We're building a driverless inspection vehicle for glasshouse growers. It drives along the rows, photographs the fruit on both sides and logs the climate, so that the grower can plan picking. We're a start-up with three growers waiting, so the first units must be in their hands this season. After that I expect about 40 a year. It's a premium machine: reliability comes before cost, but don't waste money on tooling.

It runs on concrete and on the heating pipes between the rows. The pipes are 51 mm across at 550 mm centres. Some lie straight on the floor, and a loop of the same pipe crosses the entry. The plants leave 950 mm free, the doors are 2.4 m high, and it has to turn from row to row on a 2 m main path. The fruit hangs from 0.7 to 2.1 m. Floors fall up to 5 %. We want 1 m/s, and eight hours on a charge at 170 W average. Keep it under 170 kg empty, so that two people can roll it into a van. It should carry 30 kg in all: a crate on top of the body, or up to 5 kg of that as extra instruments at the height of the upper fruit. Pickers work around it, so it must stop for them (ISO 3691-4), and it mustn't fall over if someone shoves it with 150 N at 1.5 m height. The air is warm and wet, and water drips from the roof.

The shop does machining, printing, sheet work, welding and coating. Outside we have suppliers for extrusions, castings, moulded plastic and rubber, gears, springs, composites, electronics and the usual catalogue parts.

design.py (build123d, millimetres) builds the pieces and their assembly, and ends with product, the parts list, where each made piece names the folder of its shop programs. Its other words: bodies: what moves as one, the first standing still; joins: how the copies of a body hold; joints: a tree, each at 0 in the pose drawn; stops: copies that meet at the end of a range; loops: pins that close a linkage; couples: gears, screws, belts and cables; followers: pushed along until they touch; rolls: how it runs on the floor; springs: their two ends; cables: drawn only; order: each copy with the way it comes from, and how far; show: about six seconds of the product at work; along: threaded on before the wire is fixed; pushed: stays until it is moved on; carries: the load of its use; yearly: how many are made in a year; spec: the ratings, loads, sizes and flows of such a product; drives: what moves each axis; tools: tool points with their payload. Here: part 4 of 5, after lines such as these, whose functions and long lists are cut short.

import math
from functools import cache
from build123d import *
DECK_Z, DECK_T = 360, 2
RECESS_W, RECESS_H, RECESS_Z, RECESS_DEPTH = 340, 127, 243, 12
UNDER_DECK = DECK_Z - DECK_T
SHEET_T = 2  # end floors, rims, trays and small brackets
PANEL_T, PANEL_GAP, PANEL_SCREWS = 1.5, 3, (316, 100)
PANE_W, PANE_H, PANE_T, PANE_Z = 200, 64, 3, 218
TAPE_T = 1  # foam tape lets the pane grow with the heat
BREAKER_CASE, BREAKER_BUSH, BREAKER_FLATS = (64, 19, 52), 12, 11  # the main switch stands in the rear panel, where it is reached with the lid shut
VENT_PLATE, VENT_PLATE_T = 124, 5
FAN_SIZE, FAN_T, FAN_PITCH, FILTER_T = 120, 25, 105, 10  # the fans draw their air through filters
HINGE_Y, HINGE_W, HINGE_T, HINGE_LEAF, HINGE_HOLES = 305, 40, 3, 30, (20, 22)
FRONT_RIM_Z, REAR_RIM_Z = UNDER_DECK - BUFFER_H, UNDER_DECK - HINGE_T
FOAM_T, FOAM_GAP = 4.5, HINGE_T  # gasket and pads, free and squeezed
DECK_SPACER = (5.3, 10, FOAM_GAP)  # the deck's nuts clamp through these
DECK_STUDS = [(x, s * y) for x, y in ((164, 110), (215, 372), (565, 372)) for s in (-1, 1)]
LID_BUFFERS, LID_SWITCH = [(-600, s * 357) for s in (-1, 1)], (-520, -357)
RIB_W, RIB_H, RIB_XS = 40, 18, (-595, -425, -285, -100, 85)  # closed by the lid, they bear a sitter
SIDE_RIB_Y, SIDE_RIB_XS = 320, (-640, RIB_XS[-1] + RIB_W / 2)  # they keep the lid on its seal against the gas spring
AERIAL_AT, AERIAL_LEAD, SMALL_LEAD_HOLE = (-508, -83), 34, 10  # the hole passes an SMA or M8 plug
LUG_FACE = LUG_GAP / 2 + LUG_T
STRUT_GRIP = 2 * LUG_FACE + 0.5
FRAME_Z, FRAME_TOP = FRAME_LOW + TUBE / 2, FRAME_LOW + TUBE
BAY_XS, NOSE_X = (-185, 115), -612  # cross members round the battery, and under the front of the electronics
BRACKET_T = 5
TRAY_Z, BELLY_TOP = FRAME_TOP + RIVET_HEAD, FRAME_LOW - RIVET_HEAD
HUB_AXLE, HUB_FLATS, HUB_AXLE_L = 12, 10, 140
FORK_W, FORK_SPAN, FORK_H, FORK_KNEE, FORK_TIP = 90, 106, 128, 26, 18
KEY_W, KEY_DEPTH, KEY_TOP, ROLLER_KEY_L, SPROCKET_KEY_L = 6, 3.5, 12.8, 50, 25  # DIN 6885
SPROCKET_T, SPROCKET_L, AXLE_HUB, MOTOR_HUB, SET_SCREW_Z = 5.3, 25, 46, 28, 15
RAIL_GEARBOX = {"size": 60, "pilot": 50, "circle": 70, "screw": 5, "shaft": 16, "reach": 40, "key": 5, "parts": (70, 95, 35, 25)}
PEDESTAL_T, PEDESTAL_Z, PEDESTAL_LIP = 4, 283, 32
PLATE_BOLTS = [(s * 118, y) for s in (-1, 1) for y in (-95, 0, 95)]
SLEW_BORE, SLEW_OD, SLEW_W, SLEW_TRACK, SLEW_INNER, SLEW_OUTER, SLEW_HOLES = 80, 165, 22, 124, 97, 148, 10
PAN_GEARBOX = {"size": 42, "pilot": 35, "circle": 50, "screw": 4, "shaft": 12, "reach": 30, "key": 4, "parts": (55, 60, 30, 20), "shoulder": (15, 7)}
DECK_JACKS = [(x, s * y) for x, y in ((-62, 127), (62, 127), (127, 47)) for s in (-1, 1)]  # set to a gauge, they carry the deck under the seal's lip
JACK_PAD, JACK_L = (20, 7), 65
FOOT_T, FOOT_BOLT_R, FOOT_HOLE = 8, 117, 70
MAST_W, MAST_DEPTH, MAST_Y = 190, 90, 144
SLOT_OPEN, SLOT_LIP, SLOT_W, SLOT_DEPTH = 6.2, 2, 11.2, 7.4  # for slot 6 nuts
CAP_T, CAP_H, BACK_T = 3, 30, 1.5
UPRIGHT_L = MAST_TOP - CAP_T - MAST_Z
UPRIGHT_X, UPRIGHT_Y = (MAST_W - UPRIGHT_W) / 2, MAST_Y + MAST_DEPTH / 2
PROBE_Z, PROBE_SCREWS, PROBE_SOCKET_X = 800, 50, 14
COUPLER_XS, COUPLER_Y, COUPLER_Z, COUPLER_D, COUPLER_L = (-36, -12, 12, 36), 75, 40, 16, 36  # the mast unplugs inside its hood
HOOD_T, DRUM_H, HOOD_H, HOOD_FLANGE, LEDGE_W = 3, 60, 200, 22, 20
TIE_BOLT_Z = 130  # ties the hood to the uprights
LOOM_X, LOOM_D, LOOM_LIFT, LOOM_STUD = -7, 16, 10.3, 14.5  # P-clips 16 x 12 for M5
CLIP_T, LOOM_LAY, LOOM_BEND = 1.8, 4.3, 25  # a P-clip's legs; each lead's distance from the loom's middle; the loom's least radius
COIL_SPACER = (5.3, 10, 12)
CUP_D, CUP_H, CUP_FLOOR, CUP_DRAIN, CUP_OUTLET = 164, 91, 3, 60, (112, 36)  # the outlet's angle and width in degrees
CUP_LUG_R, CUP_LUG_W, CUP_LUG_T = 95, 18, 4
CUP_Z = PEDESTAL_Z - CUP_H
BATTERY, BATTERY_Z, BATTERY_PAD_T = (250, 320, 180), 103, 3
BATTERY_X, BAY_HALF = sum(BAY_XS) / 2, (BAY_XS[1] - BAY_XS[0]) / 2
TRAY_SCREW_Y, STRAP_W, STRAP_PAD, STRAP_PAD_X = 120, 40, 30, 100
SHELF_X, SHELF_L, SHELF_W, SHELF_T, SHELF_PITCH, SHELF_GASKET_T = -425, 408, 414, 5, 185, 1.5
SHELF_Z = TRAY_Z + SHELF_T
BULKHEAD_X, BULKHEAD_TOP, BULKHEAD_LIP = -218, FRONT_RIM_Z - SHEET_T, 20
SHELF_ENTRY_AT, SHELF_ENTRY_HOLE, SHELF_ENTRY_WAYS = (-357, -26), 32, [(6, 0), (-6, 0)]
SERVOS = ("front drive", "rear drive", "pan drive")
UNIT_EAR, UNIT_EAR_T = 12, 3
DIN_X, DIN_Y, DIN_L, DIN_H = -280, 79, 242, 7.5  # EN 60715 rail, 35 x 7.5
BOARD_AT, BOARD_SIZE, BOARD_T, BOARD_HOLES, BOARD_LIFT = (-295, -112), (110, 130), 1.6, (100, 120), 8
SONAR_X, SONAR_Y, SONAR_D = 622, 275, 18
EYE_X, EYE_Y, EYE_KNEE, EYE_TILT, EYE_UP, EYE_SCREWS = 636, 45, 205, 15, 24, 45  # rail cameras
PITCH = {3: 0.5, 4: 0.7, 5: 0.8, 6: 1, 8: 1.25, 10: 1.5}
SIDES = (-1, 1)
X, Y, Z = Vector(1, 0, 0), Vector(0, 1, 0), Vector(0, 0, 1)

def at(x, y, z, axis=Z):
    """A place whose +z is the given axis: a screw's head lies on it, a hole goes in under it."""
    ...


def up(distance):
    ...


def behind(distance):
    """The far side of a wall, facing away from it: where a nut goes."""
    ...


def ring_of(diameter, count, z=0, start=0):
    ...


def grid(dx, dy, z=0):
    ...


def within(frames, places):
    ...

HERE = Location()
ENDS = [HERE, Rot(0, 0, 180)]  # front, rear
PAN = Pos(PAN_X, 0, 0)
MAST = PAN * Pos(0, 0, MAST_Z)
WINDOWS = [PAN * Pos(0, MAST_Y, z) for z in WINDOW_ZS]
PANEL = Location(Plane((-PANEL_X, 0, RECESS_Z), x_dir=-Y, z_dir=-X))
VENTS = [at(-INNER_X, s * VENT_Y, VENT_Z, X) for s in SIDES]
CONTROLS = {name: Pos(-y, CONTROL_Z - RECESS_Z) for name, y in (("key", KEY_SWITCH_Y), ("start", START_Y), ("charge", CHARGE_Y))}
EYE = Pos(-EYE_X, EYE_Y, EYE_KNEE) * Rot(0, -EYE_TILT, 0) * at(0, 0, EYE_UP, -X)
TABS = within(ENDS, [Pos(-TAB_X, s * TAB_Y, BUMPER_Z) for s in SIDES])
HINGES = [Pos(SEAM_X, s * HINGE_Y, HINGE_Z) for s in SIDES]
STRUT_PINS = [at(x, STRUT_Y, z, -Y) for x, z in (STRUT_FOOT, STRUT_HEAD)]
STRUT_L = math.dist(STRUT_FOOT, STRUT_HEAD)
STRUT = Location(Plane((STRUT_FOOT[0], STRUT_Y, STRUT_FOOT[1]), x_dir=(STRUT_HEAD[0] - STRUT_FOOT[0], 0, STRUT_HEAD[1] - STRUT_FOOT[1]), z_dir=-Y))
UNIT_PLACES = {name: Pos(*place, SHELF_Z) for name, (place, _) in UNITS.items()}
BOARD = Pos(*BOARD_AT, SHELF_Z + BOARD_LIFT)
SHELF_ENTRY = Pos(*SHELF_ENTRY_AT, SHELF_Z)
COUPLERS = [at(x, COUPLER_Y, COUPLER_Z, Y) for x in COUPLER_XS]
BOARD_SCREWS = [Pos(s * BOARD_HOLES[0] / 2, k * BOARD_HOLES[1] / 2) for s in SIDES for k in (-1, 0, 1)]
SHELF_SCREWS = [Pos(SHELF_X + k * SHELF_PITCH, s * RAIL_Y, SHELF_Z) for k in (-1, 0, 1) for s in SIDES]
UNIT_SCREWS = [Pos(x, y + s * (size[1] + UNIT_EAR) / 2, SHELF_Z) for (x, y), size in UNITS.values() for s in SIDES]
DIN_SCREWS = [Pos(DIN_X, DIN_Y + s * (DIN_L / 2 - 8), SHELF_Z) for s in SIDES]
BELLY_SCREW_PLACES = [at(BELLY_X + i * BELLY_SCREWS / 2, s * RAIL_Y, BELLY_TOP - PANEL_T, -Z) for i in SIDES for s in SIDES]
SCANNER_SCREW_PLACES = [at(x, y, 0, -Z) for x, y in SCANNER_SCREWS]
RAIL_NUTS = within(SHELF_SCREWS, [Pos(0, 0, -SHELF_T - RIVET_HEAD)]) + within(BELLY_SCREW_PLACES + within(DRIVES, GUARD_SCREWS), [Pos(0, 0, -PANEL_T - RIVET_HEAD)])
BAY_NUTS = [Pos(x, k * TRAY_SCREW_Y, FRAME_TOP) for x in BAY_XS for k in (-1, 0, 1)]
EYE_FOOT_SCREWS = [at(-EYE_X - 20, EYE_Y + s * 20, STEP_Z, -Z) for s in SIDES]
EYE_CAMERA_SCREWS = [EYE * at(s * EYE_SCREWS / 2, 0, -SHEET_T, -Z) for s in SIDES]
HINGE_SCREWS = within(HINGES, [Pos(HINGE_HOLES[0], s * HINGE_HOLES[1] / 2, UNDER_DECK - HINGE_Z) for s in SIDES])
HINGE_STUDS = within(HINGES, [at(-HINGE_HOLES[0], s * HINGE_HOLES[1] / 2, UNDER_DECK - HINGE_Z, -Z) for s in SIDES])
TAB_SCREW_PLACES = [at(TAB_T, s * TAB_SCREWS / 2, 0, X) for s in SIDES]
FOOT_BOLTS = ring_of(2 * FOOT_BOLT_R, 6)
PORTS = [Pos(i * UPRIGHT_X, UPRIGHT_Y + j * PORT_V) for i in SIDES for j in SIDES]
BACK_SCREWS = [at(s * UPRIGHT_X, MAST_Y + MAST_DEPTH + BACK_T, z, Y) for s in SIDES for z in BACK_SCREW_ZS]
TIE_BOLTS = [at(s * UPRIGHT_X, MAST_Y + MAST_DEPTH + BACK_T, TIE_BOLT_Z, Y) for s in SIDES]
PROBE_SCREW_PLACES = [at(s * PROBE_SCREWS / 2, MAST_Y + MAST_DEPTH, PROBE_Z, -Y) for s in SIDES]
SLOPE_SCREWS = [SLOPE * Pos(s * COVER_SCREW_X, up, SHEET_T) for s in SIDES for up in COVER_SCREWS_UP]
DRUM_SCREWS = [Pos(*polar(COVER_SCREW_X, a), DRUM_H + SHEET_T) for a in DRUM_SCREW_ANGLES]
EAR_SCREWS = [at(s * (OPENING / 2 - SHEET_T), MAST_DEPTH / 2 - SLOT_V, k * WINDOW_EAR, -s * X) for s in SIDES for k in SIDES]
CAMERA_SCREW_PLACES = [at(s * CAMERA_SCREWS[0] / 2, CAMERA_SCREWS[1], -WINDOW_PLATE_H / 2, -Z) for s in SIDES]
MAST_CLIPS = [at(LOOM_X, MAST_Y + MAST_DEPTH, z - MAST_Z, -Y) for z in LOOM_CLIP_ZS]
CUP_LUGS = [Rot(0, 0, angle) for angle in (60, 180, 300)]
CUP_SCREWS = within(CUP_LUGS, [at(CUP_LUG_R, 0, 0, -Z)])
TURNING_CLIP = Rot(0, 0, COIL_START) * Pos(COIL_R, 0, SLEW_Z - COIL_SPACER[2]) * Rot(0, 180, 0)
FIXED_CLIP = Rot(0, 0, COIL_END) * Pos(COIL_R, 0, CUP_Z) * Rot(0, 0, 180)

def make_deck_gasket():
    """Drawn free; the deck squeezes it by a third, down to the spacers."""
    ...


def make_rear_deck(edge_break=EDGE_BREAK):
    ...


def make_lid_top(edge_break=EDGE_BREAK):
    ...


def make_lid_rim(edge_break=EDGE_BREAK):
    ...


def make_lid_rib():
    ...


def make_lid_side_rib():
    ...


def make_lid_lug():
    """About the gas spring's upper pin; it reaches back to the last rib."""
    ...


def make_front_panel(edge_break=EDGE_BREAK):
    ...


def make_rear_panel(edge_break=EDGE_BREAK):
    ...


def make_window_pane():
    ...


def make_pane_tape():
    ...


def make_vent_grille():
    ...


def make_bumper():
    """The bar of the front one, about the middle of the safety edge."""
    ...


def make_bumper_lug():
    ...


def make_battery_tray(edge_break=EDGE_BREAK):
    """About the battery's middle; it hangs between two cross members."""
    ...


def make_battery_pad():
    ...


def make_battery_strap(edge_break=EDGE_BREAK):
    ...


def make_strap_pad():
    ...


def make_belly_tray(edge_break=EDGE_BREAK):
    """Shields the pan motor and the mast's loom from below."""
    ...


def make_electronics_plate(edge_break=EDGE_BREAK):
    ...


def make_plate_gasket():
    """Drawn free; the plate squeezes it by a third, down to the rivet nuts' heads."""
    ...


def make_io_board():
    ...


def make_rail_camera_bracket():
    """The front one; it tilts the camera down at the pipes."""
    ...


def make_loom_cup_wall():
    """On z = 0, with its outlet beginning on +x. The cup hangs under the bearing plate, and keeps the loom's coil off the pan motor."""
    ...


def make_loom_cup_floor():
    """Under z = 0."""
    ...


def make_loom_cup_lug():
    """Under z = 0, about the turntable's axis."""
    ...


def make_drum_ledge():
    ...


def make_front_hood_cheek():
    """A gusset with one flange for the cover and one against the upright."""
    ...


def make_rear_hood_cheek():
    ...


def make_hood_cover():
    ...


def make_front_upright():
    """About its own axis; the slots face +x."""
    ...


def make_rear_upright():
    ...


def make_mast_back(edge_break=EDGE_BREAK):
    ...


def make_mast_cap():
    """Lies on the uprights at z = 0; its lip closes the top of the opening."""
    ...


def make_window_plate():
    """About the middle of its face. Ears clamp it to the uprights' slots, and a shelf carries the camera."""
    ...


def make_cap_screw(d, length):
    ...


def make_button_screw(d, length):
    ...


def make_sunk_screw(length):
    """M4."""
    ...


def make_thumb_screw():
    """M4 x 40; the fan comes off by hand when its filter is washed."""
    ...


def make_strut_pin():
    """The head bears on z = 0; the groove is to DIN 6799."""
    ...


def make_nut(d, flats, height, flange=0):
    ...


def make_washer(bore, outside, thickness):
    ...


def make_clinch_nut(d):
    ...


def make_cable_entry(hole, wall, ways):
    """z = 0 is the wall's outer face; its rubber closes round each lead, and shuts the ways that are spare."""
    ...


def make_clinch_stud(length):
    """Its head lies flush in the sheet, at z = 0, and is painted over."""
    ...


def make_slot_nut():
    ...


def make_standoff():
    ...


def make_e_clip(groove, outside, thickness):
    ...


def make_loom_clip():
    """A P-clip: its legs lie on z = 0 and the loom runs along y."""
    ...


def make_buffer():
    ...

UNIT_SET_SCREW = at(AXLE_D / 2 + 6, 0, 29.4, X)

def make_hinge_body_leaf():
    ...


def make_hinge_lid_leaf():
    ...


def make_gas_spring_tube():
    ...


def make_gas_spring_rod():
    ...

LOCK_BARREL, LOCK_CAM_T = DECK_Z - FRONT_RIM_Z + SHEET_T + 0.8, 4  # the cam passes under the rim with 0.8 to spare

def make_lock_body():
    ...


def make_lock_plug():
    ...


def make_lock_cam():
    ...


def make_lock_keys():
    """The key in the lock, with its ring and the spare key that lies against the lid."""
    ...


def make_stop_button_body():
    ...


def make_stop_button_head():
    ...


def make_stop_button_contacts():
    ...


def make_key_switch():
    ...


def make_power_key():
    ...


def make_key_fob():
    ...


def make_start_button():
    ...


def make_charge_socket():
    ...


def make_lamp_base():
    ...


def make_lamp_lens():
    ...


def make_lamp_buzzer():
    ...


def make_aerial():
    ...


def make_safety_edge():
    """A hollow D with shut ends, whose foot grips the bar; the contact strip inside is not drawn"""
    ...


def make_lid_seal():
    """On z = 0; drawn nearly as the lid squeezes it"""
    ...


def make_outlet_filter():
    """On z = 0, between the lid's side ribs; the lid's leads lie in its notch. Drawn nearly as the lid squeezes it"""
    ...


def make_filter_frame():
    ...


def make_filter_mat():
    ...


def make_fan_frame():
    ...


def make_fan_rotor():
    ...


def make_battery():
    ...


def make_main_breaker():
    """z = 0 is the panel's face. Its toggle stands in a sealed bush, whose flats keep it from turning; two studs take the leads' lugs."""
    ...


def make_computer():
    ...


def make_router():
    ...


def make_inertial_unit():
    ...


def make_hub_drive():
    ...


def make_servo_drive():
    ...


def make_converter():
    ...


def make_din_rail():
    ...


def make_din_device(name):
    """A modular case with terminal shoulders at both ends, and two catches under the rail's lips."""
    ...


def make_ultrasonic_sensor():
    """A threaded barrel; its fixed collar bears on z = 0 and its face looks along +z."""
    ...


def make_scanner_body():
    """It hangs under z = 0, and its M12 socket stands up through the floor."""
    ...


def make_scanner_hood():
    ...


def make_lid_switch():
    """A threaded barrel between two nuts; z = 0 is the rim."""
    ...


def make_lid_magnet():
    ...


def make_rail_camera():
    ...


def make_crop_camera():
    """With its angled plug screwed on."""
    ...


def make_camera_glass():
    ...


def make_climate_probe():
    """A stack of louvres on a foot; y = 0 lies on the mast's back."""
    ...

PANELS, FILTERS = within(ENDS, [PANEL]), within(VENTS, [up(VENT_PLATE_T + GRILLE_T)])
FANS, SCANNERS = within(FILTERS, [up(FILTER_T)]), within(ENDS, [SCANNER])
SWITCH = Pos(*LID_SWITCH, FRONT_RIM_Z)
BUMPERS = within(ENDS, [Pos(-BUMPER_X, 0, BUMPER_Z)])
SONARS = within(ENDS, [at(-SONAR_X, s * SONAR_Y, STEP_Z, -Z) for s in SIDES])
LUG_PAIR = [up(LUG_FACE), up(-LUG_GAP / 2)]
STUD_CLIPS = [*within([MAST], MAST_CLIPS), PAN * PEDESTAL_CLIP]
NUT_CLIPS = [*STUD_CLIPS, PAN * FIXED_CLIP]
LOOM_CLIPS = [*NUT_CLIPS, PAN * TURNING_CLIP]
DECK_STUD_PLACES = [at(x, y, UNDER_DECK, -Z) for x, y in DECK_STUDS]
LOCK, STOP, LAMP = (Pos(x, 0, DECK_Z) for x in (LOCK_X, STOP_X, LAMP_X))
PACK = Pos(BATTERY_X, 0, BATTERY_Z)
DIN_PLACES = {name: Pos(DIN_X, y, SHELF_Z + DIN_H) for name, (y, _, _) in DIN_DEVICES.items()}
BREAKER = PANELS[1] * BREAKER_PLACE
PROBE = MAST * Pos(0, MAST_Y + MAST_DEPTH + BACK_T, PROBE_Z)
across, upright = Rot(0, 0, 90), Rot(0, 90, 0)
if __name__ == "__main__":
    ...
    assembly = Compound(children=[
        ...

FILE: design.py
        MAST * make_drum_ledge(),  # Drum ledge-1
        MAST * make_front_hood_cheek(),  # Front hood cheek-1
        MAST * make_rear_hood_cheek(),  # Rear hood cheek-1
        *[MAST * at(s * UPRIGHT_X, MAST_Y - HOOD_T, TIE_BOLT_Z, -Y) * make_clinch_nut(6) for s in SIDES],  # Clinch nut
        *[MAST * p * behind(SHEET_T + HOOD_T) * make_clinch_nut(4) for p in SLOPE_SCREWS],  # Slope nut
        *[MAST * p * behind(SHEET_T + HOOD_T) * make_clinch_nut(4) for p in DRUM_SCREWS],  # Ledge nut
        *[MAST * p * make_button_screw(10, 20) for p in FOOT_BOLTS],  # Foot bolt, thread lock
        MAST * Pos(-UPRIGHT_X, UPRIGHT_Y) * make_front_upright(),  # Front upright-1
        MAST * Pos(UPRIGHT_X, UPRIGHT_Y) * make_rear_upright(),  # Rear upright-1
        *[MAST * p * behind(FOOT_T) * make_cap_screw(8, 25) for p in PORTS],  # Upright screw
        MAST * make_mast_back(),  # Mast back-1
        *[MAST * p * make_button_screw(4, 8) for p in BACK_SCREWS],  # Mast back screw, thread lock
        *[MAST * p * make_cap_screw(6, 100) for p in TIE_BOLTS],  # Tie bolt
        MAST * up(UPRIGHT_L) * make_mast_cap(),  # Mast cap-1
        *[MAST * p * up(UPRIGHT_L + CAP_T) * make_button_screw(8, 16) for p in PORTS],  # Mast cap screw, thread lock
        *[p * make_window_plate() for p in WINDOWS],  # Window plate
        *[p * up(-SHEET_T - SLOT_LIP) * make_slot_nut() for p in within(WINDOWS, EAR_SCREWS)],  # Slot nut
        *[p * make_button_screw(5, 8) for p in within(WINDOWS, EAR_SCREWS)],  # Window plate screw, thread lock
        *[p * make_crop_camera() for p in WINDOWS],  # Crop camera
        *[p * make_camera_glass() for p in WINDOWS],  # Camera window
        *[p * make_button_screw(4, 10) for p in within(WINDOWS, CAMERA_SCREW_PLACES)],  # Crop camera screw, thread lock
        PROBE * make_climate_probe(),  # Climate probe-1
        *[MAST * p * make_button_screw(4, 8) for p in PROBE_SCREW_PLACES],  # Probe screw
        *[p * Pos(LOOM_STUD, 0, -wall) * make_clinch_stud(12) for p, wall in zip(STUD_CLIPS, (BACK_T, BACK_T, BACK_T, PEDESTAL_T))],  # Loom stud
        *[p * make_loom_clip() for p in LOOM_CLIPS],  # Loom clip
        *[p * Pos(LOOM_STUD, 0, CLIP_T) * across * make_nut(5, 8, 4.7) for p in NUT_CLIPS],  # Loom clip nut
        PAN * TURNING_CLIP * Pos(LOOM_STUD, 0, -COIL_SPACER[2]) * make_washer(*COIL_SPACER),  # Turning clip spacer-1
        PAN * TURNING_CLIP * Pos(LOOM_STUD, 0, CLIP_T) * make_cap_screw(5, 20),  # Turning clip screw, thread lock-1
        PAN * FIXED_CLIP * Pos(LOOM_STUD, 0) * behind(CUP_FLOOR) * make_button_screw(5, 12),  # Fixed clip screw-1
        PAN * up(CUP_Z) * Rot(0, 0, CUP_OUTLET[0]) * make_loom_cup_wall(),  # Loom cup wall-1
        PAN * up(CUP_Z) * make_loom_cup_floor(),  # Loom cup floor-1
        *[PAN * up(PEDESTAL_Z) * p * make_loom_cup_lug() for p in CUP_LUGS],  # Loom cup lug
        *[PAN * up(PEDESTAL_Z - CUP_LUG_T) * p * make_cap_screw(4, 12) for p in CUP_SCREWS],  # Loom cup screw, thread lock
        MAST * make_hood_cover(),  # Hood cover-1
        *[MAST * p * make_button_screw(4, 8) for p in SLOPE_SCREWS],  # Hood slope screw
        *[MAST * p * make_button_screw(4, 8) for p in DRUM_SCREWS],  # Hood drum screw

        up(UNDER_DECK) * make_lid_top(),  # Lid top-1
        up(UNDER_DECK) * make_lid_rim(),  # Lid rim-1
        *[Pos(x, 0, UNDER_DECK) * make_lid_rib() for x in RIB_XS],  # Lid rib
        *[Pos(sum(SIDE_RIB_XS) / 2, s * SIDE_RIB_Y, UNDER_DECK) * across * make_lid_side_rib() for s in SIDES],  # Lid side rib
        *[STRUT_PINS[1] * p * make_lid_lug() for p in LUG_PAIR],  # Lid lug
        *[p * up(-DECK_T) * make_clinch_stud(12) for p in HINGE_STUDS],  # Lid stud
        *[p * make_hinge_lid_leaf() for p in HINGES],  # Hinge lid leaf
        *[p * make_hinge_body_leaf() for p in HINGES],  # Hinge body leaf
        *[p * up(HINGE_T) * make_nut(5, 8, 5, 11.8) for p in HINGE_STUDS],  # Hinge nut
        *[p * make_sunk_screw(8) for p in HINGE_SCREWS],  # Hinge screw
        *[Pos(x, y, FRONT_RIM_Z) * make_buffer() for x, y in LID_BUFFERS],  # Lid buffer
        *[Pos(x, y, FRONT_RIM_Z) * behind(SHEET_T) * make_nut(6, 10, 5.2) for x, y in LID_BUFFERS],  # Lid buffer nut
        up(FRONT_RIM_Z) * make_lid_seal(),  # Lid seal-1
        Pos(BULKHEAD_X, 0, BULKHEAD_TOP) * make_outlet_filter(),  # Outlet filter-1
        SWITCH * make_lid_switch(),  # Lid switch-1
        *[SWITCH * p * make_nut(12, 17, 4) for p in (HERE, behind(SHEET_T))],  # Lid switch nut
        Pos(*LID_SWITCH, UNDER_DECK) * make_lid_magnet(),  # Lid magnet-1
        STRUT * make_gas_spring_rod(),  # Gas spring rod-1
        STRUT * Pos(STRUT_L, 0) * Rot(0, 0, 180) * make_gas_spring_tube(),  # Gas spring tube-1
        *[p * up(LUG_FACE) * make_strut_pin() for p in STRUT_PINS],  # Strut pin
        *[p * behind(STRUT_GRIP - LUG_FACE) * make_e_clip(5, 11, 0.7) for p in STRUT_PINS],  # Strut clip
        LOCK * make_lock_body(),  # Lock body-1
        LOCK * make_lock_plug(),  # Lock plug-1
        LOCK * make_lock_cam(),  # Lock cam-1
        LOCK * behind(LOCK_BARREL + LOCK_CAM_T) * make_washer(4.3, 12, 1),  # Lock cam washer-1
        LOCK * behind(LOCK_BARREL + LOCK_CAM_T + 1) * make_button_screw(4, 10),  # Lock cam screw-1
        LOCK * make_lock_keys(),  # Lock keys-1
        LOCK * behind(DECK_T) * make_nut(19, 22, 4),  # Lock nut-1
        STOP * make_stop_button_body(),  # Stop button body-1
        STOP * make_stop_button_head(),  # Stop button head-1
        STOP * make_stop_button_contacts(),  # Stop button contacts-1
        LAMP * make_lamp_base(),  # Lamp base-1
        LAMP * make_lamp_lens(),  # Lamp lens-1
        LAMP * make_lamp_buzzer(),  # Lamp buzzer-1
        *[p * behind(DECK_T) * make_nut(22, 26, 5) for p in (STOP, LAMP)],  # Lid operator nut
        Pos(*AERIAL_AT, DECK_Z) * make_aerial(),  # Aerial-1
        up(REAR_RIM_Z) * make_deck_gasket(),  # Deck gasket-1
        *[p * make_washer(*DECK_SPACER) for p in DECK_STUD_PLACES],  # Deck spacer
        up(UNDER_DECK) * make_rear_deck(),  # Rear deck-1
        *[p * up(-DECK_T) * make_clinch_stud(15) for p in DECK_STUD_PLACES],  # Deck stud
        *[p * up(HINGE_T + SHEET_T) * make_nut(5, 8, 5, 11.8) for p in DECK_STUD_PLACES],  # Deck nut

        PANELS[0] * make_front_panel(),  # Front panel-1
        PANELS[1] * make_rear_panel(),  # Rear panel-1
        *[p * Pos(0, PANE_Z - RECESS_Z) * make_pane_tape() for p in PANELS],  # Pane tape
        *[p * Pos(0, PANE_Z - RECESS_Z, TAPE_T) * make_window_pane() for p in PANELS],  # Window pane
        *[p * make_button_screw(4, 8) for p in within(PANELS, grid(*PANEL_SCREWS))],  # Panel screw
        PANEL * CONTROLS["key"] * make_key_switch(),  # Key switch-1
        PANEL * CONTROLS["key"] * make_power_key(),  # Power key-1
        PANEL * CONTROLS["key"] * make_key_fob(),  # Key fob-1
        PANEL * CONTROLS["start"] * make_start_button(),  # Start button-1
        PANEL * CONTROLS["charge"] * make_charge_socket(),  # Charge socket-1
        *[PANEL * p * behind(PANEL_T) * make_nut(22, 26, 5) for p in CONTROLS.values()],  # Panel operator nut
        BREAKER * make_main_breaker(),  # Main breaker-1
        BREAKER * make_nut(BREAKER_BUSH, 15, 3),  # Breaker nut-1
        *[p * up(VENT_PLATE_T) * make_vent_grille() for p in VENTS],  # Vent grille
        *[p * make_filter_frame() for p in FILTERS],  # Filter frame
        *[p * make_filter_mat() for p in FILTERS],  # Filter mat
        *[p * make_fan_frame() for p in FANS],  # Fan frame
        *[p * make_fan_rotor() for p in FANS],  # Fan rotor
        *[p * make_thumb_screw() for p in within(FANS, grid(FAN_PITCH, FAN_PITCH, FAN_T))],  # Fan screw
        *[p * make_rail_camera_bracket() for p in ENDS],  # Rail camera bracket
        *[p * behind(2 * SHEET_T) * make_clinch_nut(4) for p in within(ENDS, EYE_FOOT_SCREWS)],  # Camera bracket nut
        *[p * EYE * make_rail_camera() for p in ENDS],  # Rail camera
        *[p * make_cap_screw(3, 6) for p in within(ENDS, EYE_CAMERA_SCREWS)],  # Rail camera screw
        *[p * make_button_screw(4, 8) for p in within(ENDS, EYE_FOOT_SCREWS)],  # Camera bracket screw
        *[p * make_ultrasonic_sensor() for p in SONARS],  # Ultrasonic sensor
        *[p * behind(SHEET_T) * make_nut(SONAR_D, 24, 4) for p in SONARS],  # Ultrasonic sensor nut
        *[p * make_scanner_body() for p in SCANNERS],  # Scanner body
        *[p * make_scanner_hood() for p in SCANNERS],  # Scanner hood
        *[p * up(UNIT_EAR_T) * make_button_screw(4, 8) for p in within(SCANNERS, SCANNER_SCREW_PLACES)],  # Scanner screw
        *[p * make_bumper() for p in BUMPERS],  # Bumper
        *[p * at(0, 0, 0, X) * make_bumper_lug() for p in TABS],  # Bumper lug
        *[p * make_safety_edge() for p in BUMPERS],  # Safety edge
        *[p * make_cap_screw(6, 10) for p in within(TABS, TAB_SCREW_PLACES)],  # Bumper screw, thread lock

        Pos(BATTERY_X, 0) * make_battery_tray(),  # Battery tray-1
        *[Pos(x, s * TRAY_SCREW_Y, TRAY_Z + SHEET_T) * make_cap_screw(5, 16) for x in BAY_XS for s in SIDES],  # Battery tray screw
        PACK * make_battery_pad(),  # Battery pad-1
        PACK * make_battery(),  # Battery-1
        Pos(BATTERY_X, 0) * make_battery_strap(),  # Battery strap-1
        *[PACK * Pos(s * STRAP_PAD_X, 0, BATTERY[2] + FOAM_GAP) * make_strap_pad() for s in SIDES],  # Strap pad
        *[Pos(x, 0, TRAY_Z + 2 * SHEET_T) * make_cap_screw(5, 20) for x in BAY_XS],  # Battery strap screw
        HERE * make_belly_tray(),  # Belly tray-1
        *[p * make_cap_screw(5, 16) for p in BELLY_SCREW_PLACES],  # Belly tray screw
        up(FRAME_TOP) * make_plate_gasket(),  # Plate gasket-1
        HERE * make_electronics_plate(),  # Electronics plate-1
        SHELF_ENTRY * make_cable_entry(SHELF_ENTRY_HOLE, SHELF_T, SHELF_ENTRY_WAYS),  # Plate cable entry-1
        *[p * make_cap_screw(5, 20) for p in SHELF_SCREWS],  # Electronics plate screw
        UNIT_PLACES["computer"] * make_computer(),  # Computer-1
        UNIT_PLACES["router"] * make_router(),  # Router-1
        UNIT_PLACES["imu"] * make_inertial_unit(),  # Inertial unit-1
        UNIT_PLACES["hub drive"] * make_hub_drive(),  # Hub drive-1
        *[UNIT_PLACES[name] * make_servo_drive() for name in SERVOS],  # Servo drive
        UNIT_PLACES["converter"] * make_converter(),  # Converter-1
        *[p * up(UNIT_EAR_T) * make_cap_screw(4, 8) for p in UNIT_SCREWS],  # Unit screw

        Pos(DIN_X, DIN_Y, SHELF_Z) * make_din_rail(),  # DIN rail-1
        *[p * up(1) * make_button_screw(4, 6) for p in DIN_SCREWS],  # DIN rail screw
        DIN_PLACES["contactor"] * make_din_device("contactor"),  # Contactor-1
        DIN_PLACES["precharge"] * make_din_device("precharge"),  # Precharge relay-1
        DIN_PLACES["terminals"] * make_din_device("terminals"),  # Terminal block-1
        DIN_PLACES["fuses"] * make_din_device("fuses"),  # Fuse block-1
        DIN_PLACES["safety relay"] * make_din_device("safety relay"),  # Safety relay-1
        DIN_PLACES["speed monitor"] * make_din_device("speed monitor"),  # Speed monitor-1
        *[BOARD * p * up(-BOARD_LIFT) * make_standoff() for p in BOARD_SCREWS],  # Standoff
        BOARD * make_io_board(),  # IO board-1
        *[BOARD * p * up(BOARD_T) * make_cap_screw(3, 6) for p in BOARD_SCREWS],  # Board screw
    ])


# ---------------------------------------------------------------- parts list

STEEL, SHEET, STAINLESS, C45 = "mild steel S235", "steel DC01", "stainless steel 304", "steel C45"
AL_SHEET, AL_PLATE, AL_SECTION = "aluminium 5052-H32", "aluminium 6061-T6", "aluminium 6063-T6"
WHITE, BLACK, ZINC, BRIGHT = "#e9eae4 paint", "black paint", "zinc steel", "aluminium"

MADE = {  # count, material, finish
    "Left rail": (1, STEEL, WHITE), "Right rail": (1, STEEL, WHITE), "Cross member": (3, STEEL, WHITE), "Bay member": (2, STEEL, WHITE),
    "Outrigger": (4, STEEL, WHITE), "Castor post": (4, STEEL, WHITE), "Castor pad": (4, STEEL, WHITE),
    "Drive hanger": (4, STEEL, WHITE), "Clevis": (2, STEEL, WHITE), "Spring tower": (2, STEEL, WHITE),
    "Pedestal": (2, STEEL, WHITE), "Motor seat": (2, STEEL, WHITE), "Tension lug": (2, STEEL, WHITE), "Strut post": (2, STEEL, WHITE),
    "End floor": (2, SHEET, WHITE), "Left skirt": (1, SHEET, WHITE), "Right skirt": (1, SHEET, WHITE), "Arch liner": (2, SHEET, WHITE),
    "Left wheel well": (1, SHEET, WHITE), "Right wheel well": (1, SHEET, WHITE), "Bulkhead": (1, SHEET, WHITE),
    "Front rim": (1, SHEET, WHITE), "Rear rim": (1, SHEET, WHITE), "Recess tray": (2, SHEET, WHITE), "Vent plate": (2, STEEL, WHITE),
    "Bumper bracket": (4, STEEL, WHITE), "Bumper": (2, STEEL, WHITE), "Bumper lug": (4, STEEL, WHITE),
    "Swing arm": (2, STEEL, WHITE), "Pivot boss": (2, STEEL, WHITE), "Wheel fork": (2, STEEL, WHITE), "Fork cheek": (4, STEEL, WHITE),
    "Fork inner leg": (2, STEEL, WHITE), "Spring post": (2, STEEL, WHITE), "Pivot pin": (2, "stainless steel 303", "stainless steel"), "Wheel spring": (2, "spring steel", ZINC),
    "Droop stop": (2, STEEL, ZINC), "Torque plate": (2, STEEL, ZINC),
    "Drive axle": (2, "hardened shaft steel", ZINC), "Drive spacer": (4, AL_PLATE, BRIGHT), "End washer": (4, STEEL, ZINC),
    "Drive roller": (4, "PA6", "#dcdccf plastic"), "Roller tyre": (4, "TPU", "#dcdccf plastic"),
    "Motor stand": (2, "structural steel S355", ZINC), "Chain guard": (2, SHEET, BLACK),
    "Bearing plate": (1, AL_PLATE, BRIGHT), "Pan gear": (1, "aluminium 7075-T6", "dark grey anodised aluminium"), "Pan pinion": (1, C45, ZINC),
    "Pinion washer": (1, STAINLESS, "stainless steel"),
    "Dog block": (1, AL_PLATE, BRIGHT), "Stop dog": (1, STAINLESS, "stainless steel"), "Home bracket": (1, STAINLESS, "stainless steel"),
    "Turntable disc": (1, AL_PLATE, "black anodised aluminium"), "Pan motor flange": (1, STEEL, ZINC), "Loom collar": (1, AL_SECTION, WHITE),
    "Mast foot": (1, AL_SHEET, WHITE), "Hood drum": (1, AL_SHEET, WHITE), "Drum ledge": (1, AL_SHEET, WHITE), "Plug plate": (1, AL_SHEET, WHITE),
    "Front hood cheek": (1, AL_SHEET, WHITE), "Rear hood cheek": (1, AL_SHEET, WHITE), "Hood cover": (1, AL_SHEET, WHITE),
    "Front upright": (1, AL_SECTION, BRIGHT), "Rear upright": (1, AL_SECTION, BRIGHT), "Mast back": (1, AL_SHEET, "#6e7370 paint"),
    "Mast cap": (1, AL_SHEET, BRIGHT), "Window plate": (3, AL_SHEET, BRIGHT),
    "Lid top": (1, AL_SHEET, WHITE), "Lid rim": (1, AL_SHEET, WHITE), "Lid rib": (len(RIB_XS), AL_SHEET, WHITE), "Lid lug": (2, AL_SHEET, WHITE),
    "Rear deck": (1, AL_SHEET, WHITE), "Deck gasket": (1, "foam", "black foam"),
    "Front panel": (1, SHEET, WHITE), "Rear panel": (1, SHEET, WHITE), "Window pane": (2, "acrylic", "#1c2022 plastic"), "Vent grille": (2, SHEET, WHITE),
    "Pane tape": (2, "foam", "black foam"), "Rail camera bracket": (2, AL_SHEET, BRIGHT), "Strap pad": (2, "foam", "black foam"),
    "Battery tray": (1, SHEET, BLACK), "Battery pad": (1, "rubber EPDM", "black rubber"), "Battery strap": (1, SHEET, BLACK),
    "Belly tray": (1, AL_SHEET, BRIGHT), "Electronics plate": (1, AL_SHEET, BRIGHT), "Plate gasket": (1, "foam", "black foam"), "IO board": (1, "FR4", "green plastic"),
    "Arch liner leg": (4, SHEET, WHITE), "Lid side rib": (2, AL_SHEET, WHITE),
    "Loom cup wall": (1, AL_SHEET, BRIGHT), "Loom cup floor": (1, AL_SHEET, BRIGHT), "Loom cup lug": (len(CUP_LUGS), AL_SHEET, BRIGHT)}

# Screws with thread lock in their names get a medium grade; every other screw or nut without a lock of its own gets a light one.
STANDARD = {  # count, designation
    "Castor bolt, thread lock": (16, "ISO4017 M8x12"), "Pivot clip": (2, "DIN6799 9"), "Preload nut": (4, "ISO4035 M20"), "Spring seat washer": (2, "ISO7089 M20"),
    "Droop stop screw, thread lock": (4, "ISO4762 M6x12"), "Torque plate screw, thread lock": (2, "ISO4762 M5x10"), "Hub axle nut": (4, "ISO4032 M12x1.25"),
    "Bearing unit set screw": (4, "ISO4026 M6x6"), "Lock cam screw": (1, "ISO7380 M4x10"),
    "Bearing unit bolt": (8, "ISO4017 M10x20"), "Axle end screw, thread lock": (4, "ISO7380 M8x20"),
    "Axle sprocket set screw": (2, "ISO4026 M6x10"), "Motor sprocket set screw": (2, "ISO4026 M5x5"),
    "Stand bolt": (4, "ISO4017 M8x16"), "Stand washer": (4, "ISO7089 M8"), "Tension screw": (2, "ISO4017 M6x35"), "Tension lock nut": (2, "ISO4032 M6"),
    "Rail gearbox screw": (8, "ISO4762 M5x16"), "Guard screw": (4, "ISO4762 M5x16"), "Deck jack nut": (len(DECK_JACKS), "ISO4032 M6"),
    "Bearing plate screw": (6, "ISO4762 M6x20"), "Outer ring screw": (SLEW_HOLES, "ISO4762 M5x25"), "Inner ring screw": (SLEW_HOLES, "ISO4762 M5x65"),
    "Striker screw": (1, "ISO4762 M8x16"), "Pan gearbox screw": (4, "ISO10642 M4x12"), "Pan flange screw": (2, "ISO4762 M6x40"),
    "Pinion screw, thread lock": (1, "ISO4762 M4x12"), "Floor nut": (4, "CLINCH M4"), "Scanner screw": (4, "ISO7380 M4x8"),
    "Dog block screw": (2, "ISO4762 M6x25"), "Stop pin": (2, "ISO2338 6x24"), "Dog pivot": (1, "ISO2338 6x24"),
    "Home bracket screw": (2, "ISO4762 M4x8"), "Home sensor nut": (2, "ISO4035 M8x1"), "Strut clip": (2, "DIN6799 5"),
    "Pedestal nut": (len(PLATE_BOLTS), "CLINCH M6"), "Rim nut": (4, "CLINCH M4"), "Tray nut": (8, "CLINCH M4"), "Camera bracket nut": (4, "CLINCH M4"),
    "Slope nut": (4, "CLINCH M4"), "Ledge nut": (3, "CLINCH M4"), "Loom stud": (len(STUD_CLIPS), "STUD M5x12"), "Loom clip nut": (len(NUT_CLIPS), "ISO4032 M5"),
    "Turning clip screw, thread lock": (1, "ISO4762 M5x20"), "Fixed clip screw": (1, "ISO7380 M5x12"), "Loom cup screw, thread lock": (len(CUP_SCREWS), "ISO4762 M4x12"),
    "Clinch nut": (2, "CLINCH M6"), "Foot bolt, thread lock": (6, "ISO7380 M10x20"), "Upright screw": (4, "ISO4762 M8x25"), "Tie bolt": (2, "ISO4762 M6x100"),
    "Mast back screw, thread lock": (len(BACK_SCREWS), "ISO7380 M4x8"), "Mast cap screw, thread lock": (4, "ISO7380 M8x16"), "Window plate screw, thread lock": (12, "ISO7380 M5x8"),
    "Crop camera screw, thread lock": (6, "ISO7380 M4x10"), "Probe screw": (2, "ISO7380 M4x8"), "Hood slope screw": (4, "ISO7380 M4x8"), "Hood drum screw": (3, "ISO7380 M4x8"),
    "Lid stud": (4, "STUD M5x12"), "Deck stud": (len(DECK_STUDS), "STUD M5x15"),
    "Hinge screw": (4, "ISO10642 M4x8"), "Lid buffer nut": (2, "ISO4032 M6"), "Panel screw": (8, "ISO7380 M4x8"),
    "Rail camera screw": (4, "ISO4762 M3x6"), "Camera bracket screw": (4, "ISO7380 M4x8"), "Bumper screw, thread lock": (8, "ISO4762 M6x10"),
    "Battery tray screw": (4, "ISO4762 M5x16"), "Battery strap screw": (2, "ISO4762 M5x20"), "Belly tray screw": (4, "ISO4762 M5x16"),
    "Electronics plate screw": (6, "ISO4762 M5x20"), "Unit screw": (len(UNIT_SCREWS), "ISO4762 M4x8"), "DIN rail screw": (2, "ISO7380 M4x6"),
    "Board screw": (len(BOARD_SCREWS), "ISO4762 M3x6")}


def thread(d, place, start, end, male=False, pitch=None):
    """Along a place's z, in the piece's coordinates."""
    ends = [[round(v, 3) for v in (place * up(z)).position] for z in (start, end)]
    return {"male": male, "d": d, "pitch": pitch or PITCH[d], "from": ends[0], "to": ends[1]}


def tapped(d, places, depth):
    return [thread(d, place, 0, -depth) for place in places]


def unit(name, *parts):
    """The parts of one bought unit, each as (piece, count, material, finish, grams, threads...)."""
    return {piece: (count, {"bought": name, "material": material, "finish": finish, "grams": grams, **({"threads": threads} if threads else {})})
            for piece, count, material, finish, grams, *threads in parts}


def gearmotor(name, count, rating, gearbox, grams):
    flange = tapped(gearbox["screw"], ring_of(gearbox["circle"], 4, start=45), 12)
    shaft_end = tapped(4, [up(gearbox["reach"])], 11) if "shoulder" in gearbox else []
    parts = (("gearbox", "steel", BRIGHT, *flange), ("gearbox shaft", "steel", "steel", *shaft_end),
             ("motor", "steel", BLACK), ("brake", "steel", BLACK), ("encoder", "PA6", "black plastic"))
    return unit(rating, *((f"{name} {part}", count, material, finish, mass, *threads) for (part, material, finish, *threads), mass in zip(parts, grams)))


M22 = thread(22, HERE, 0, -14, True, 1.5)
M22_NUT = ("PA6", "black plastic", 3, thread(22, HERE, 0, 5, pitch=1.5))
BUFFER = ("rubber", "black rubber", 15, thread(6, HERE, 0, -10, True))
FLANGE_NUT = (STAINLESS, "stainless steel", 1.8, thread(5, HERE, 0, 5))
DRIVE_FEATURES = "with separate 24 V logic supply, two-channel safe torque off and brake control (PL d), quick-stop input, forced brake release input, encoder output and CAN"
BOUGHT = {
    **unit("swivel castor 75 x 30, 120 kg, double ball race, polyurethane tread", ("Castor plate", 4, "steel", BLACK, 150), ("Castor fork", 4, "steel", BLACK, 170),
           ("Castor axle", 4, "steel", "chrome", 35), ("Castor hub", 4, "aluminium", BRIGHT, 110), ("Castor tyre", 4, "TPU", "black rubber", 55)),
    # The hub motor's lead ends in crimped contacts, which pass nut, cap and fork one by one and then latch into their keyed housing
    **unit("8 inch servo hub motor 24 V 250 W, 12 N m, 30 N m peak, with N38SH magnets, spring brake 12 N m, 1024-line encoder, Hall sensors and solid tyre",
           ("Hub stator", 2, "steel", "steel", 440, *(thread(HUB_AXLE, HERE, s * (FORK_SPAN / 2 - BRACKET_T), s * HUB_AXLE_L / 2, True, 1.25) for s in SIDES)),
           ("Hub laminations", 2, "electrical steel M400-50A", "steel", 1020), ("Hub winding", 2, "copper", "copper", 470),
           ("Hub magnets", 2, "steel", "nickel", 195), ("Hub yoke", 2, "steel", "steel", 455), ("Hub bearing", 4, "steel", "steel", 39),
           ("Hub brake", 2, "steel", ZINC, 800), ("Hub rotor", 2, "aluminium", "chrome", 725), ("Hub tyre", 2, "rubber", "black rubber", 850)),
    **unit("blind rivet nut M5, flat head, sheet 0.5-3, steel", ("Rivet nut", len(RAIL_NUTS + BAY_NUTS), "steel", ZINC, 2, thread(5, HERE, -6.5, -12))),
    **unit("split cable entry, snaps into hole 63, wall 1.5, 16 leads of 3 to 7 mm, IP54", ("Cable entry", 2, "TPE", "black rubber", 24)),
    **unit("split cable entry, snaps into hole 32, wall 5, two leads of 3 to 7 mm, IP54", ("Plate cable entry", 1, "TPE", "black rubber", 10)),
    **unit("cable grommet, hole 14, bore 8, wall 1.5", ("Bulkhead grommet", 2, "rubber", "black rubber", 0.9)),
    **unit("push-in cable bush, hole 14, bore 11, wall 5", ("Fork grommet", 4, "rubber", "black rubber", 0.8)),
    **unit("split membrane grommet, hole 10, wall 2", ("Small grommet", 3, "rubber", "black rubber", 0.4)),
    **unit("washer M12, 27 x 2.5, NF E 25-514 M", ("Hub axle washer", 2, STAINLESS, "stainless steel", 8.9)),
    **unit("axle cap for an M12 nut, with lead outlet", ("Axle cap", 2, "rubber", "black rubber", 10)),
    **unit("flanged dry bush 12 x 14 x 12, PTFE on steel", ("Pivot bush", 4, "steel", "bronze", 4.9)),
    **unit("rubber buffer 20 x 20, stud M6", ("Bump buffer", 2, *BUFFER)),
    **unit("rubber buffer 20 x 20 with stud M6", ("Droop buffer", 2, *BUFFER)),
    **unit("rubber buffer 20 x 20, soft, stud M6", ("Lid buffer", 2, *BUFFER)),
    **unit("flange bearing unit UCFL204, sealed", ("Bearing unit housing", 4, "cast iron", "dark grey paint", 388),
           ("Bearing unit ring", 4, "steel", "steel", 72, thread(6, UNIT_SET_SCREW, -2, -6))),
    **unit("parallel key DIN 6885 A 6 x 6 x 50", ("Roller key", 4, C45, "steel", 14)),
    **unit("parallel key DIN 6885 A 6 x 6 x 25", ("Sprocket key", 2, C45, "steel", 7)),
    **unit("sprocket 06B-1, 26 teeth, bore 20 with keyway", ("Axle sprocket", 2, C45, "blackened steel", 390, thread(6, at(0, 0, SET_SCREW_Z, X), KEY_TOP, AXLE_HUB / 2))),
    **unit("sprocket 06B-1, 13 teeth, bore 16 with keyway", ("Motor sprocket", 2, C45, "blackened steel", 100, thread(5, at(0, 0, SET_SCREW_Z, X), 10.3, MOTOR_HUB / 2))),
    **unit("roller chain 06B-1, 42 links, 8.9 kN, with connecting link", ("Chain", 2, "steel", "blackened steel", 165)),
    **gearmotor("Rail", 2, "brushless servo motor 24 V 200 W, 6 N m after its planetary gearbox 10:1, with encoder and spring brake 1.3 N m", RAIL_GEARBOX, (900, 100, 1000, 400, 100)),
    **gearmotor("Pan", 1, "brushless servo motor 24 V 50 W, 2.9 N m after its planetary gearbox 20:1, with absolute encoder and spring brake 0.32 N m", PAN_GEARBOX, (400, 45, 380, 190, 50)),
    **unit("crossed roller bearing 80 x 165 x 22, sealed, with mounting holes", ("Slewing outer ring", 1, "steel", "steel", 1479),
           ("Slewing inner ring", 1, "steel", "steel", 1121, *tapped(5, ring_of(SLEW_INNER, SLEW_HOLES, SLEW_W), SLEW_W))),
    **unit("V-ring seal 254, NBR", ("V-ring seal", 1, "rubber NBR", "black rubber", 70)),
    **unit("push-on axle cap 6 mm, domed, steel", ("Dog cap", 1, "spring steel", "chrome", 1.1)),
    **unit("headed fork pin 6 x 16, grooved for an E-clip", ("Strut pin", 2, "steel", ZINC, 4.4)),
    **unit("spacer sleeve 6.4 x 16 x 15, aluminium", ("Pan riser", 2, "aluminium", BRIGHT, 7)),
    **unit("thick washer M6, DIN 7349", ("Pan flange washer", 2, "steel", ZINC, 4.6)),
    **unit("levelling screw M6 x 65 with a plastic-faced pad of 20", ("Deck jack", len(DECK_JACKS), "steel", ZINC, 22, thread(6, HERE, -JACK_PAD[1], -JACK_PAD[1] - JACK_L, True))),
    **unit("spacer washer 5.3 x 10 x 3, aluminium", ("Deck spacer", len(DECK_STUDS), "aluminium", BRIGHT, 0.5)),
    **unit("spacer sleeve 5.3 x 10 x 12, aluminium", ("Turning clip spacer", 1, "aluminium", BRIGHT, 1.8)),
    **unit("P-clip 16 mm, band 12 wide, rubber-lined steel, M5", ("Loom clip", len(LOOM_CLIPS), "steel", "black rubber", 8.5)),
    **unit("inductive sensor M8, 24 V, 2 mm range", ("Home sensor", 1, STAINLESS, "stainless steel", 15, thread(8, HERE, 20, -20, True, 1))),
    **unit("slot nut M5 for slot 6", ("Slot nut", 12, "steel", ZINC, 6.4, thread(5, HERE, 0.9, -5))),
    **unit("colour and depth camera, IP65, 5 V 3.5 W, USB 3, with angled screw-lock plug", ("Crop camera", 3, "aluminium", "dark grey paint", 280, *tapped(4, CAMERA_SCREW_PLACES, 11)),
           ("Camera window", 3, "glass", "#101418 plastic", 20)),
    **unit("USB 3 panel coupler M16, socket to socket", ("Mast coupler", len(COUPLERS), "PA6", "black plastic", 12, thread(COUPLER_D, HERE, 0, -COUPLER_L / 2, True, 1))),
    **unit("panel nut M16 x 1", ("Coupler nut", len(COUPLERS), "brass", "nickel", 2.8, thread(COUPLER_D, HERE, 0, 3, pitch=1))),
    **unit("temperature, humidity and CO2 sensor 5 V 0.5 W, USB on an M8 socket", ("Climate probe", 1, "ASA", "white plastic", 90, *tapped(4, [at(s * PROBE_SCREWS / 2, 0, 0, -Y) for s in SIDES], 8))),
    **unit("serrated flange nut M5, DIN 6923", ("Hinge nut", 4, *FLANGE_NUT)),
    **unit("serrated flange nut M5 to DIN 6923", ("Deck nut", len(DECK_STUDS), *FLANGE_NUT)),
    **unit("butt hinge 40 x 60 x 3, stainless", ("Hinge lid leaf", 2, STAINLESS, "stainless steel", 28), ("Hinge body leaf", 2, STAINLESS, "stainless steel", 30)),
    **unit("gas spring 6/15 with eyes, 300 N, stroke 100", ("Gas spring tube", 1, "steel", BLACK, 70), ("Gas spring rod", 1, "steel", "chrome", 36)),
    **unit("flush quarter-turn cabinet lock with two keys", ("Lock body", 1, "zinc", "chrome", 170, thread(19, HERE, 0, -16, True, 1)),
           ("Lock plug", 1, "brass", "chrome", 30, thread(4, behind(LOCK_BARREL + LOCK_CAM_T), -0.2, -11)), ("Lock keys", 1, "brass", "nickel", 18)),
    **unit("lock cam 37 mm with 8 mm square", ("Lock cam", 1, "steel", ZINC, 25)),
    **unit("large washer M4, ISO 7093", ("Lock cam washer", 1, "steel", ZINC, 0.8)),
    **unit("lock nut M19 x 1", ("Lock nut", 1, "steel", ZINC, 4, thread(19, HERE, 0, 4, pitch=1))),
    **unit("emergency stop button 22 mm, 40 mm head, twist to release", ("Stop button body", 1, "zinc", "chrome", 14, M22), ("Stop button head", 1, "PC", "#d0241c plastic", 14)),
    **unit("contact block for the stop button, two break contacts, 24 V 3 A", ("Stop button contacts", 1, "PA6", "dark grey plastic", 28)),
    **unit("signal lamp 50 mm, LED, 24 V 2 W, with buzzer", ("Lamp base", 1, "PC", "black plastic", 35, M22),
           ("Lamp lens", 1, "PC", "#19e070 plastic", 30), ("Lamp buzzer", 1, "PC", "black plastic", 35)),
    **unit("panel nut M22 x 1.5", ("Lid operator nut", 2, *M22_NUT)),
    **unit("panel nut M22 x 1.5, nylon", ("Panel operator nut", 3, *M22_NUT)),
    **unit("4G and Wi-Fi whip aerial with adhesive foot", ("Aerial", 1, "PVC", "black plastic", 35)),
    **unit("key switch 22 mm, three positions (off, run, release), two poles, 24 V 10 A, with key and fob", ("Key switch", 1, "zinc", "chrome", 50, M22), ("Power key", 1, "brass", "nickel", 8), ("Key fob", 1, "ABS", "black plastic", 12)),
    **unit("push button 22 mm, stainless, 24 V 3 A", ("Start button", 1, STAINLESS, "chrome", 30, M22)),
    **unit("charging socket 22 mm, two poles, 29.2 V 20 A, with cap", ("Charge socket", 1, "PA6", "black plastic", 25, M22)),
    **unit("fan 120 x 25, 24 V 3 W, IP55, with finger guard", ("Fan frame", 2, "PBT-GF30", "black plastic", 101), ("Fan rotor", 2, "PBT-GF30", "black plastic", 70)),
    **unit("knurled thumb screw M4 x 40, DIN 653", ("Fan screw", 8, STAINLESS, "stainless steel", 9.5, thread(4, HERE, -20, -40, True))),
    **unit("fan filter 120 with a washable G3 mat on a support grid", ("Filter frame", 2, "ABS", "black plastic", 45), ("Filter mat", 2, "foam", "white foam", 3)),
    **unit("filter strip 17 wide for a gap of 22, open-cell foam, self-adhesive", ("Outlet filter", 1, "foam", "dark grey foam", 9.5)),
    **unit("hollow seal 18 wide for a gap of 20, EPDM, self-adhesive", ("Lid seal", 1, "rubber EPDM", "black rubber", 270)),
    **unit("coded magnetic safety switch M12, two contacts, 24 V", ("Lid switch", 1, "PBT-GF30", "yellow plastic", 12, thread(12, HERE, 11, -30, True, 1))),
    **unit("sensor nut M12 x 1", ("Lid switch nut", 2, "brass", "nickel", 4.6, thread(12, HERE, 0, 4, pitch=1))),
    **unit("coded magnet 16 x 6 for the safety switch", ("Lid magnet", 1, "PBT-GF30", "yellow plastic", 4)),
    **unit("safety laser scanner, 24 V 4 W, IP65, eight sets of protective and warning fields to 3 m, three pairs of field inputs, two safety outputs",
           ("Scanner body", 2, "aluminium", "yellow paint", 260), ("Scanner hood", 2, "PC", "black plastic", 90)),
    **unit("depth camera 90 x 25 x 25, 5 V 2 W, USB 3", ("Rail camera", 2, "aluminium", BRIGHT, 75, *tapped(3, [at(s * EYE_SCREWS / 2, 0, 0, -Z) for s in SIDES], 6))),
    **unit("ultrasonic sensor M18, 24 V 0.5 W", ("Ultrasonic sensor", 4, "brass", "nickel", 45, thread(SONAR_D, HERE, 0, -35, True, 1))),
    **unit("sensor nut M18 x 1", ("Ultrasonic sensor nut", 4, "brass", "nickel", 7, thread(SONAR_D, HERE, 0, 4, pitch=1))),
    **unit("safety edge 35 x 35, EPDM, 24 V, switches after 3 mm, 20 mm of overtravel, with end caps", ("Safety edge", 2, "rubber EPDM", "black rubber", 420)),
    **unit("lithium iron phosphate battery 25.6 V 60 Ah, IP65, with protection board, thermistor, 100 A fuse and charge counter on CAN", ("Battery", 1, "ABS", "#24507c plastic", 14000)),
    **unit("fanless vision computer 12 V 40 W", ("Computer", 1, "aluminium", "dark grey paint", 1300)),
    **unit("4G and Wi-Fi router 12 V 5 W, with aerial socket", ("Router", 1, "aluminium", BLACK, 260)),
    **unit("inertial sensor 5 V 0.5 W, USB", ("Inertial unit", 1, "aluminium", "#b8342a paint", 60)),
    **unit(f"two-channel hub servo drive 24 V, 15 A and 30 A peak a channel, {DRIVE_FEATURES}", ("Hub drive", 1, "aluminium", BLACK, 430)),
    **unit(f"servo drive 24 V 10 A, 30 A peak, {DRIVE_FEATURES}", ("Servo drive", len(SERVOS), "aluminium", BLACK, 330)),
    **unit("DC converter 24 V to 12 V 10 A", ("Converter", 1, "aluminium", BRIGHT, 290)),
    **unit("DIN rail 35 x 7.5, 242 long", ("DIN rail", 1, "steel", ZINC, 82)),
    **unit("DC circuit breaker and main switch, 63 A, sealed toggle in a bush M12 x 1, IP66, M6 studs with boots",
           ("Main breaker", 1, "PA6", "black plastic", 110, thread(BREAKER_BUSH, HERE, 8, -PANEL_T, True, 1))),
    **unit("panel nut M12 x 1", ("Breaker nut", 1, "brass", "nickel", 2.1, thread(BREAKER_BUSH, HERE, 0, 3, pitch=1))),
    **unit("DC contactor 100 A, coil 24 V 3 W, with mirror contact", ("Contactor", 1, "PA6", "dark grey plastic", 400)),
    **unit("precharge relay 24 V with fused resistor 10 ohm 25 W, and a contact that closes when the link is charged", ("Precharge relay", 1, "PA6", "light grey plastic", 100)),
    **unit("distribution terminal block, two poles, 125 A, with blade fuses 50, 25, 25 and 7.5 A", ("Terminal block", 1, "PA6", "light grey plastic", 170)),
    **unit("fuse block, six blade fuses, 3 to 25 A", ("Fuse block", 1, "PA6", "dark grey plastic", 120)),
    **unit("programmable safety relay 24 V 5 W, PL e, 20 inputs, 12 outputs, instant or delayed, with contactor feedback and CAN", ("Safety relay", 1, "PA6", "yellow plastic", 240)),
    **unit("safe speed and direction monitor 24 V 3 W, four encoder inputs, on the safety relay's bus", ("Speed monitor", 1, "PA6", "yellow plastic", 220)),
    **unit("hexagon standoff M3 x 8, male and female", ("Standoff", len(BOARD_SCREWS), "brass", "nickel", 1.8, thread(3, HERE, 0, -6, True), thread(3, HERE, BOARD_LIFT, 2)))}

COUNT = {name: entry[0] for name, entry in {**MADE, **STANDARD, **BOUGHT}.items()}
PIECES = {name: {"folder": name.lower().replace(" ", "_"), "material": material, "finish": finish} for name, (_, material, finish) in MADE.items()}
PIECES |= {name: {"bought": designation} for name, (_, designation) in STANDARD.items()}
PIECES |= {name: entry for name, (_, entry) in BOUGHT.items()}
PIECES["Upright screw"]["finish"] = "blackened steel"
PIECES["Foot bolt, thread lock"]["finish"] = PIECES["Hood drum screw"]["finish"] = "stainless steel"
PIECES["Lid stud"]["finish"] = PIECES["Deck stud"]["finish"] = WHITE
PIECES["Loom stud"]["finish"] = PIECES["Mast back"]["finish"]


def every(*names):
    return [f"{name}-{k + 1}" for name in names for k in range(COUNT[name])]


def share(index, parts, *names):
    """The copies that belong to one of several like sub-assemblies."""
    return [f"{name}-{k + 1}" for name in names for k in range(index * COUNT[name] // parts, (index + 1) * COUNT[name] // parts)]


def joined(how, name, others):
    """Each copy of a piece to the one of the others that it stands at."""
    return [[copy, others[k * len(others) // COUNT[name]], how] for k, copy in enumerate(every(name))]


def joined_to_all(how, name, others):
    return [[copy, other, how] for copy in every(name) for other in others]


def xyz(place):
    return [round(v, 3) for v in (place.position if isinstance(place, Location) else place)]


def axis_of(place, sign=1):
    return xyz(Plane(place).z_dir * sign)


# ---------------------------------------------------------------- bodies, joins and joints

HANDS, AXLES = ("left", "right"), ("front", "rear")
ON_DIN_RAIL = every("Contactor", "Precharge relay", "Terminal block", "Fuse block", "Safety relay", "Speed monitor")
CORNERS = ("front left", "front right", "rear left", "rear right")
ARM_WELDMENT = ("Swing arm", "Pivot boss", "Fork inner leg", "Wheel fork", "Fork cheek", "Spring post")
HUB_FIXED, HUB_TURNING = ("Hub stator", "Hub laminations", "Hub winding", "Hub brake"), ("Hub magnets", "Hub yoke", "Hub bearing", "Hub rotor", "Hub tyre")
MAST_PIECES = ("Slewing inner ring", "Pan gear", "Striker screw", "Turntable disc", "V-ring seal", "Inner ring screw", "Mast foot", "Hood drum", "Drum ledge",
               "Loom collar", "Plug plate", "Mast coupler", "Coupler nut", "Slope nut", "Ledge nut",
               "Front hood cheek", "Rear hood cheek", "Clinch nut", "Foot bolt, thread lock", "Front upright", "Rear upright", "Upright screw", "Mast back", "Mast back screw, thread lock",
               "Tie bolt", "Mast cap", "Mast cap screw, thread lock", "Window plate", "Slot nut", "Window plate screw, thread lock",
               "Crop camera", "Camera window", "Crop camera screw, thread lock",
               "Climate probe", "Probe screw", "Hood cover", "Hood slope screw", "Hood drum screw", "Turning clip spacer", "Turning clip screw, thread lock")
MAST_STUDS, MAST_LOOM_CLIPS, MAST_CLIP_NUTS = (every(name)[:len(MAST_CLIPS)] for name in ("Loom stud", "Loom clip", "Loom clip nut"))
ON_PEDESTAL, IN_CUP, ON_RING = ([copy] for copy in every("Loom clip")[len(MAST_CLIPS):])

BODIES = {
    "frame": ["Left rail-1"],
    "mast": every(*MAST_PIECES) + MAST_STUDS + MAST_LOOM_CLIPS + MAST_CLIP_NUTS + ON_RING,
    "pan pinion": every("Pan gearbox shaft", "Pan pinion", "Pinion washer", "Pinion screw, thread lock"),
    "stop dog": every("Stop dog"),
    "lid": every("Lid top", "Lid rim", "Lid rib", "Lid side rib", "Lid lug", "Lid stud", "Hinge lid leaf", "Hinge nut", "Lock body", "Lock nut", "Stop button body", "Stop button contacts",
                 "Lamp base", "Lamp lens", "Lamp buzzer", "Lid operator nut", "Aerial", "Lid magnet") + ["Strut pin-2", "Strut clip-2", "Small grommet-3"],
    "lock": every("Lock plug", "Lock cam", "Lock cam washer", "Lock cam screw", "Lock keys"),
    "stop button": every("Stop button head"),
    "gas spring tube": every("Gas spring tube"),
    "gas spring rod": every("Gas spring rod")}
for k, hand in enumerate(HANDS):
    BODIES[f"{hand} arm"] = share(k, 2, *ARM_WELDMENT, *HUB_FIXED, "Pivot bush", "Preload nut", "Spring seat washer",
                                  "Torque plate", "Torque plate screw, thread lock", "Hub axle washer", "Hub axle nut", "Axle cap", "Fork grommet")
    BODIES[f"{hand} wheel"] = share(k, 2, *HUB_TURNING)
    BODIES[f"{hand} fan"] = share(k, 2, "Fan rotor")
for k, end in enumerate(AXLES):
    BODIES[f"{end} rail axle"] = share(k, 2, "Drive axle", "Bearing unit ring", "Bearing unit set screw", "Drive spacer", "Drive roller", "Roller tyre", "Roller key",
                                       "Sprocket key", "Axle sprocket", "Axle sprocket set screw", "End washer", "Axle end screw, thread lock")
    BODIES[f"{end} rail motor shaft"] = share(k, 2, "Rail gearbox shaft", "Motor sprocket", "Motor sprocket set screw")
for k, corner in enumerate(CORNERS):
    BODIES[f"{corner} swivel"] = share(k, 4, "Castor fork", "Castor axle")
    BODIES[f"{corner} castor"] = share(k, 4, "Castor hub", "Castor tyre")

RAILS, SKIRTS, WELLS = (every(f"Left {name}", f"Right {name}") for name in ("rail", "skirt", "wheel well"))
# Clinch nuts and studs, whose sheet flows into their grooves, stand as pressed, and rivet nuts as crimped
JOINS = [
    *(join for name in ("Cross member", "Bay member", "Pedestal", "End floor") for join in joined_to_all("weld", name, RAILS)),
    *joined("weld", "Drive hanger", RAILS * 2), *joined("weld", "Spring tower", RAILS),
    *joined("weld", "Outrigger", RAILS * 2), *joined("weld", "Outrigger", SKIRTS * 2),
    *joined("weld", "Castor post", every("Outrigger")), *joined("weld", "Castor pad", every("Castor post")), *joined("weld", "Clevis", share(1, 2, "Outrigger")),
    *(join for name in ("Motor seat", "Tension lug", "Strut post") for join in joined("weld", name, RAILS[1:])), [*SKIRTS, "weld"],
    *joined("weld", "Motor seat", every("Cross member")[:2]), *joined("weld", "Tension lug", every("Motor seat")),
    *([well, other, "weld"] for well, *sides in zip(WELLS, RAILS, SKIRTS) for other in (*sides, "End floor-1", "Bulkhead-1")),
    *(join for name in ("End floor", "Front rim", "Rear rim", "Recess tray", "Bulkhead") for join in joined_to_all("weld", name, SKIRTS)),
    *joined("weld", "Arch liner", SKIRTS), *joined("weld", "Arch liner leg", SKIRTS), *joined("weld", "Vent plate", SKIRTS), *joined("weld", "Bumper bracket", every("End floor")),
    *joined("crimp", "Rivet nut", [RAILS[p.position.Y > 0] for p in RAIL_NUTS] + [every("Bay member")[p.position.X > 0] for p in BAY_NUTS]),
    *joined("snap", "Cable entry", every("Bulkhead")), *joined("snap", "Bulkhead grommet", every("Bulkhead")), ["Plate cable entry-1", "Electronics plate-1", "snap"],
    *joined("snap", "Fork grommet", every("Wheel fork")), *joined("snap", "Small grommet", every("End floor", "Lid top")),
    *joined("weld", "Bumper lug", every("Bumper")), *joined("glue", "Safety edge", every("Bumper")),
    *(join for name in ("Pivot boss", "Fork inner leg", "Spring post") for join in joined("weld", name, every("Swing arm"))),
    *(join for name in ("Wheel fork", "Fork cheek") for join in joined("weld", name, every("Fork inner leg"))),
    *joined("weld", "Fork cheek", every("Wheel fork")), *joined("press", "Pivot bush", every("Pivot boss")),
    *joined("press", "Axle cap", ["Hub axle nut-1", "Hub axle nut-3"]),
    *joined("overmould", "Roller tyre", every("Drive roller")), *joined("press", "Floor nut", every("End floor")),
    *joined("press", "Pedestal nut", every("Pedestal")), *joined("press", "Rim nut", every("Rear rim")), *joined("press", "Tray nut", every("Recess tray")),
    *joined("press", "Camera bracket nut", every("Rail camera bracket")), *joined("press", "Loom stud", ["Mast back-1"] * len(MAST_CLIPS) + ["Pedestal-1"]),
    *joined("press", "Stop pin", every("Dog block")), ["Dog pivot-1", "Dog block-1", "press"], ["Dog cap-1", "Dog pivot-1", "press"], ["V-ring seal-1", "Turntable disc-1", "press"],
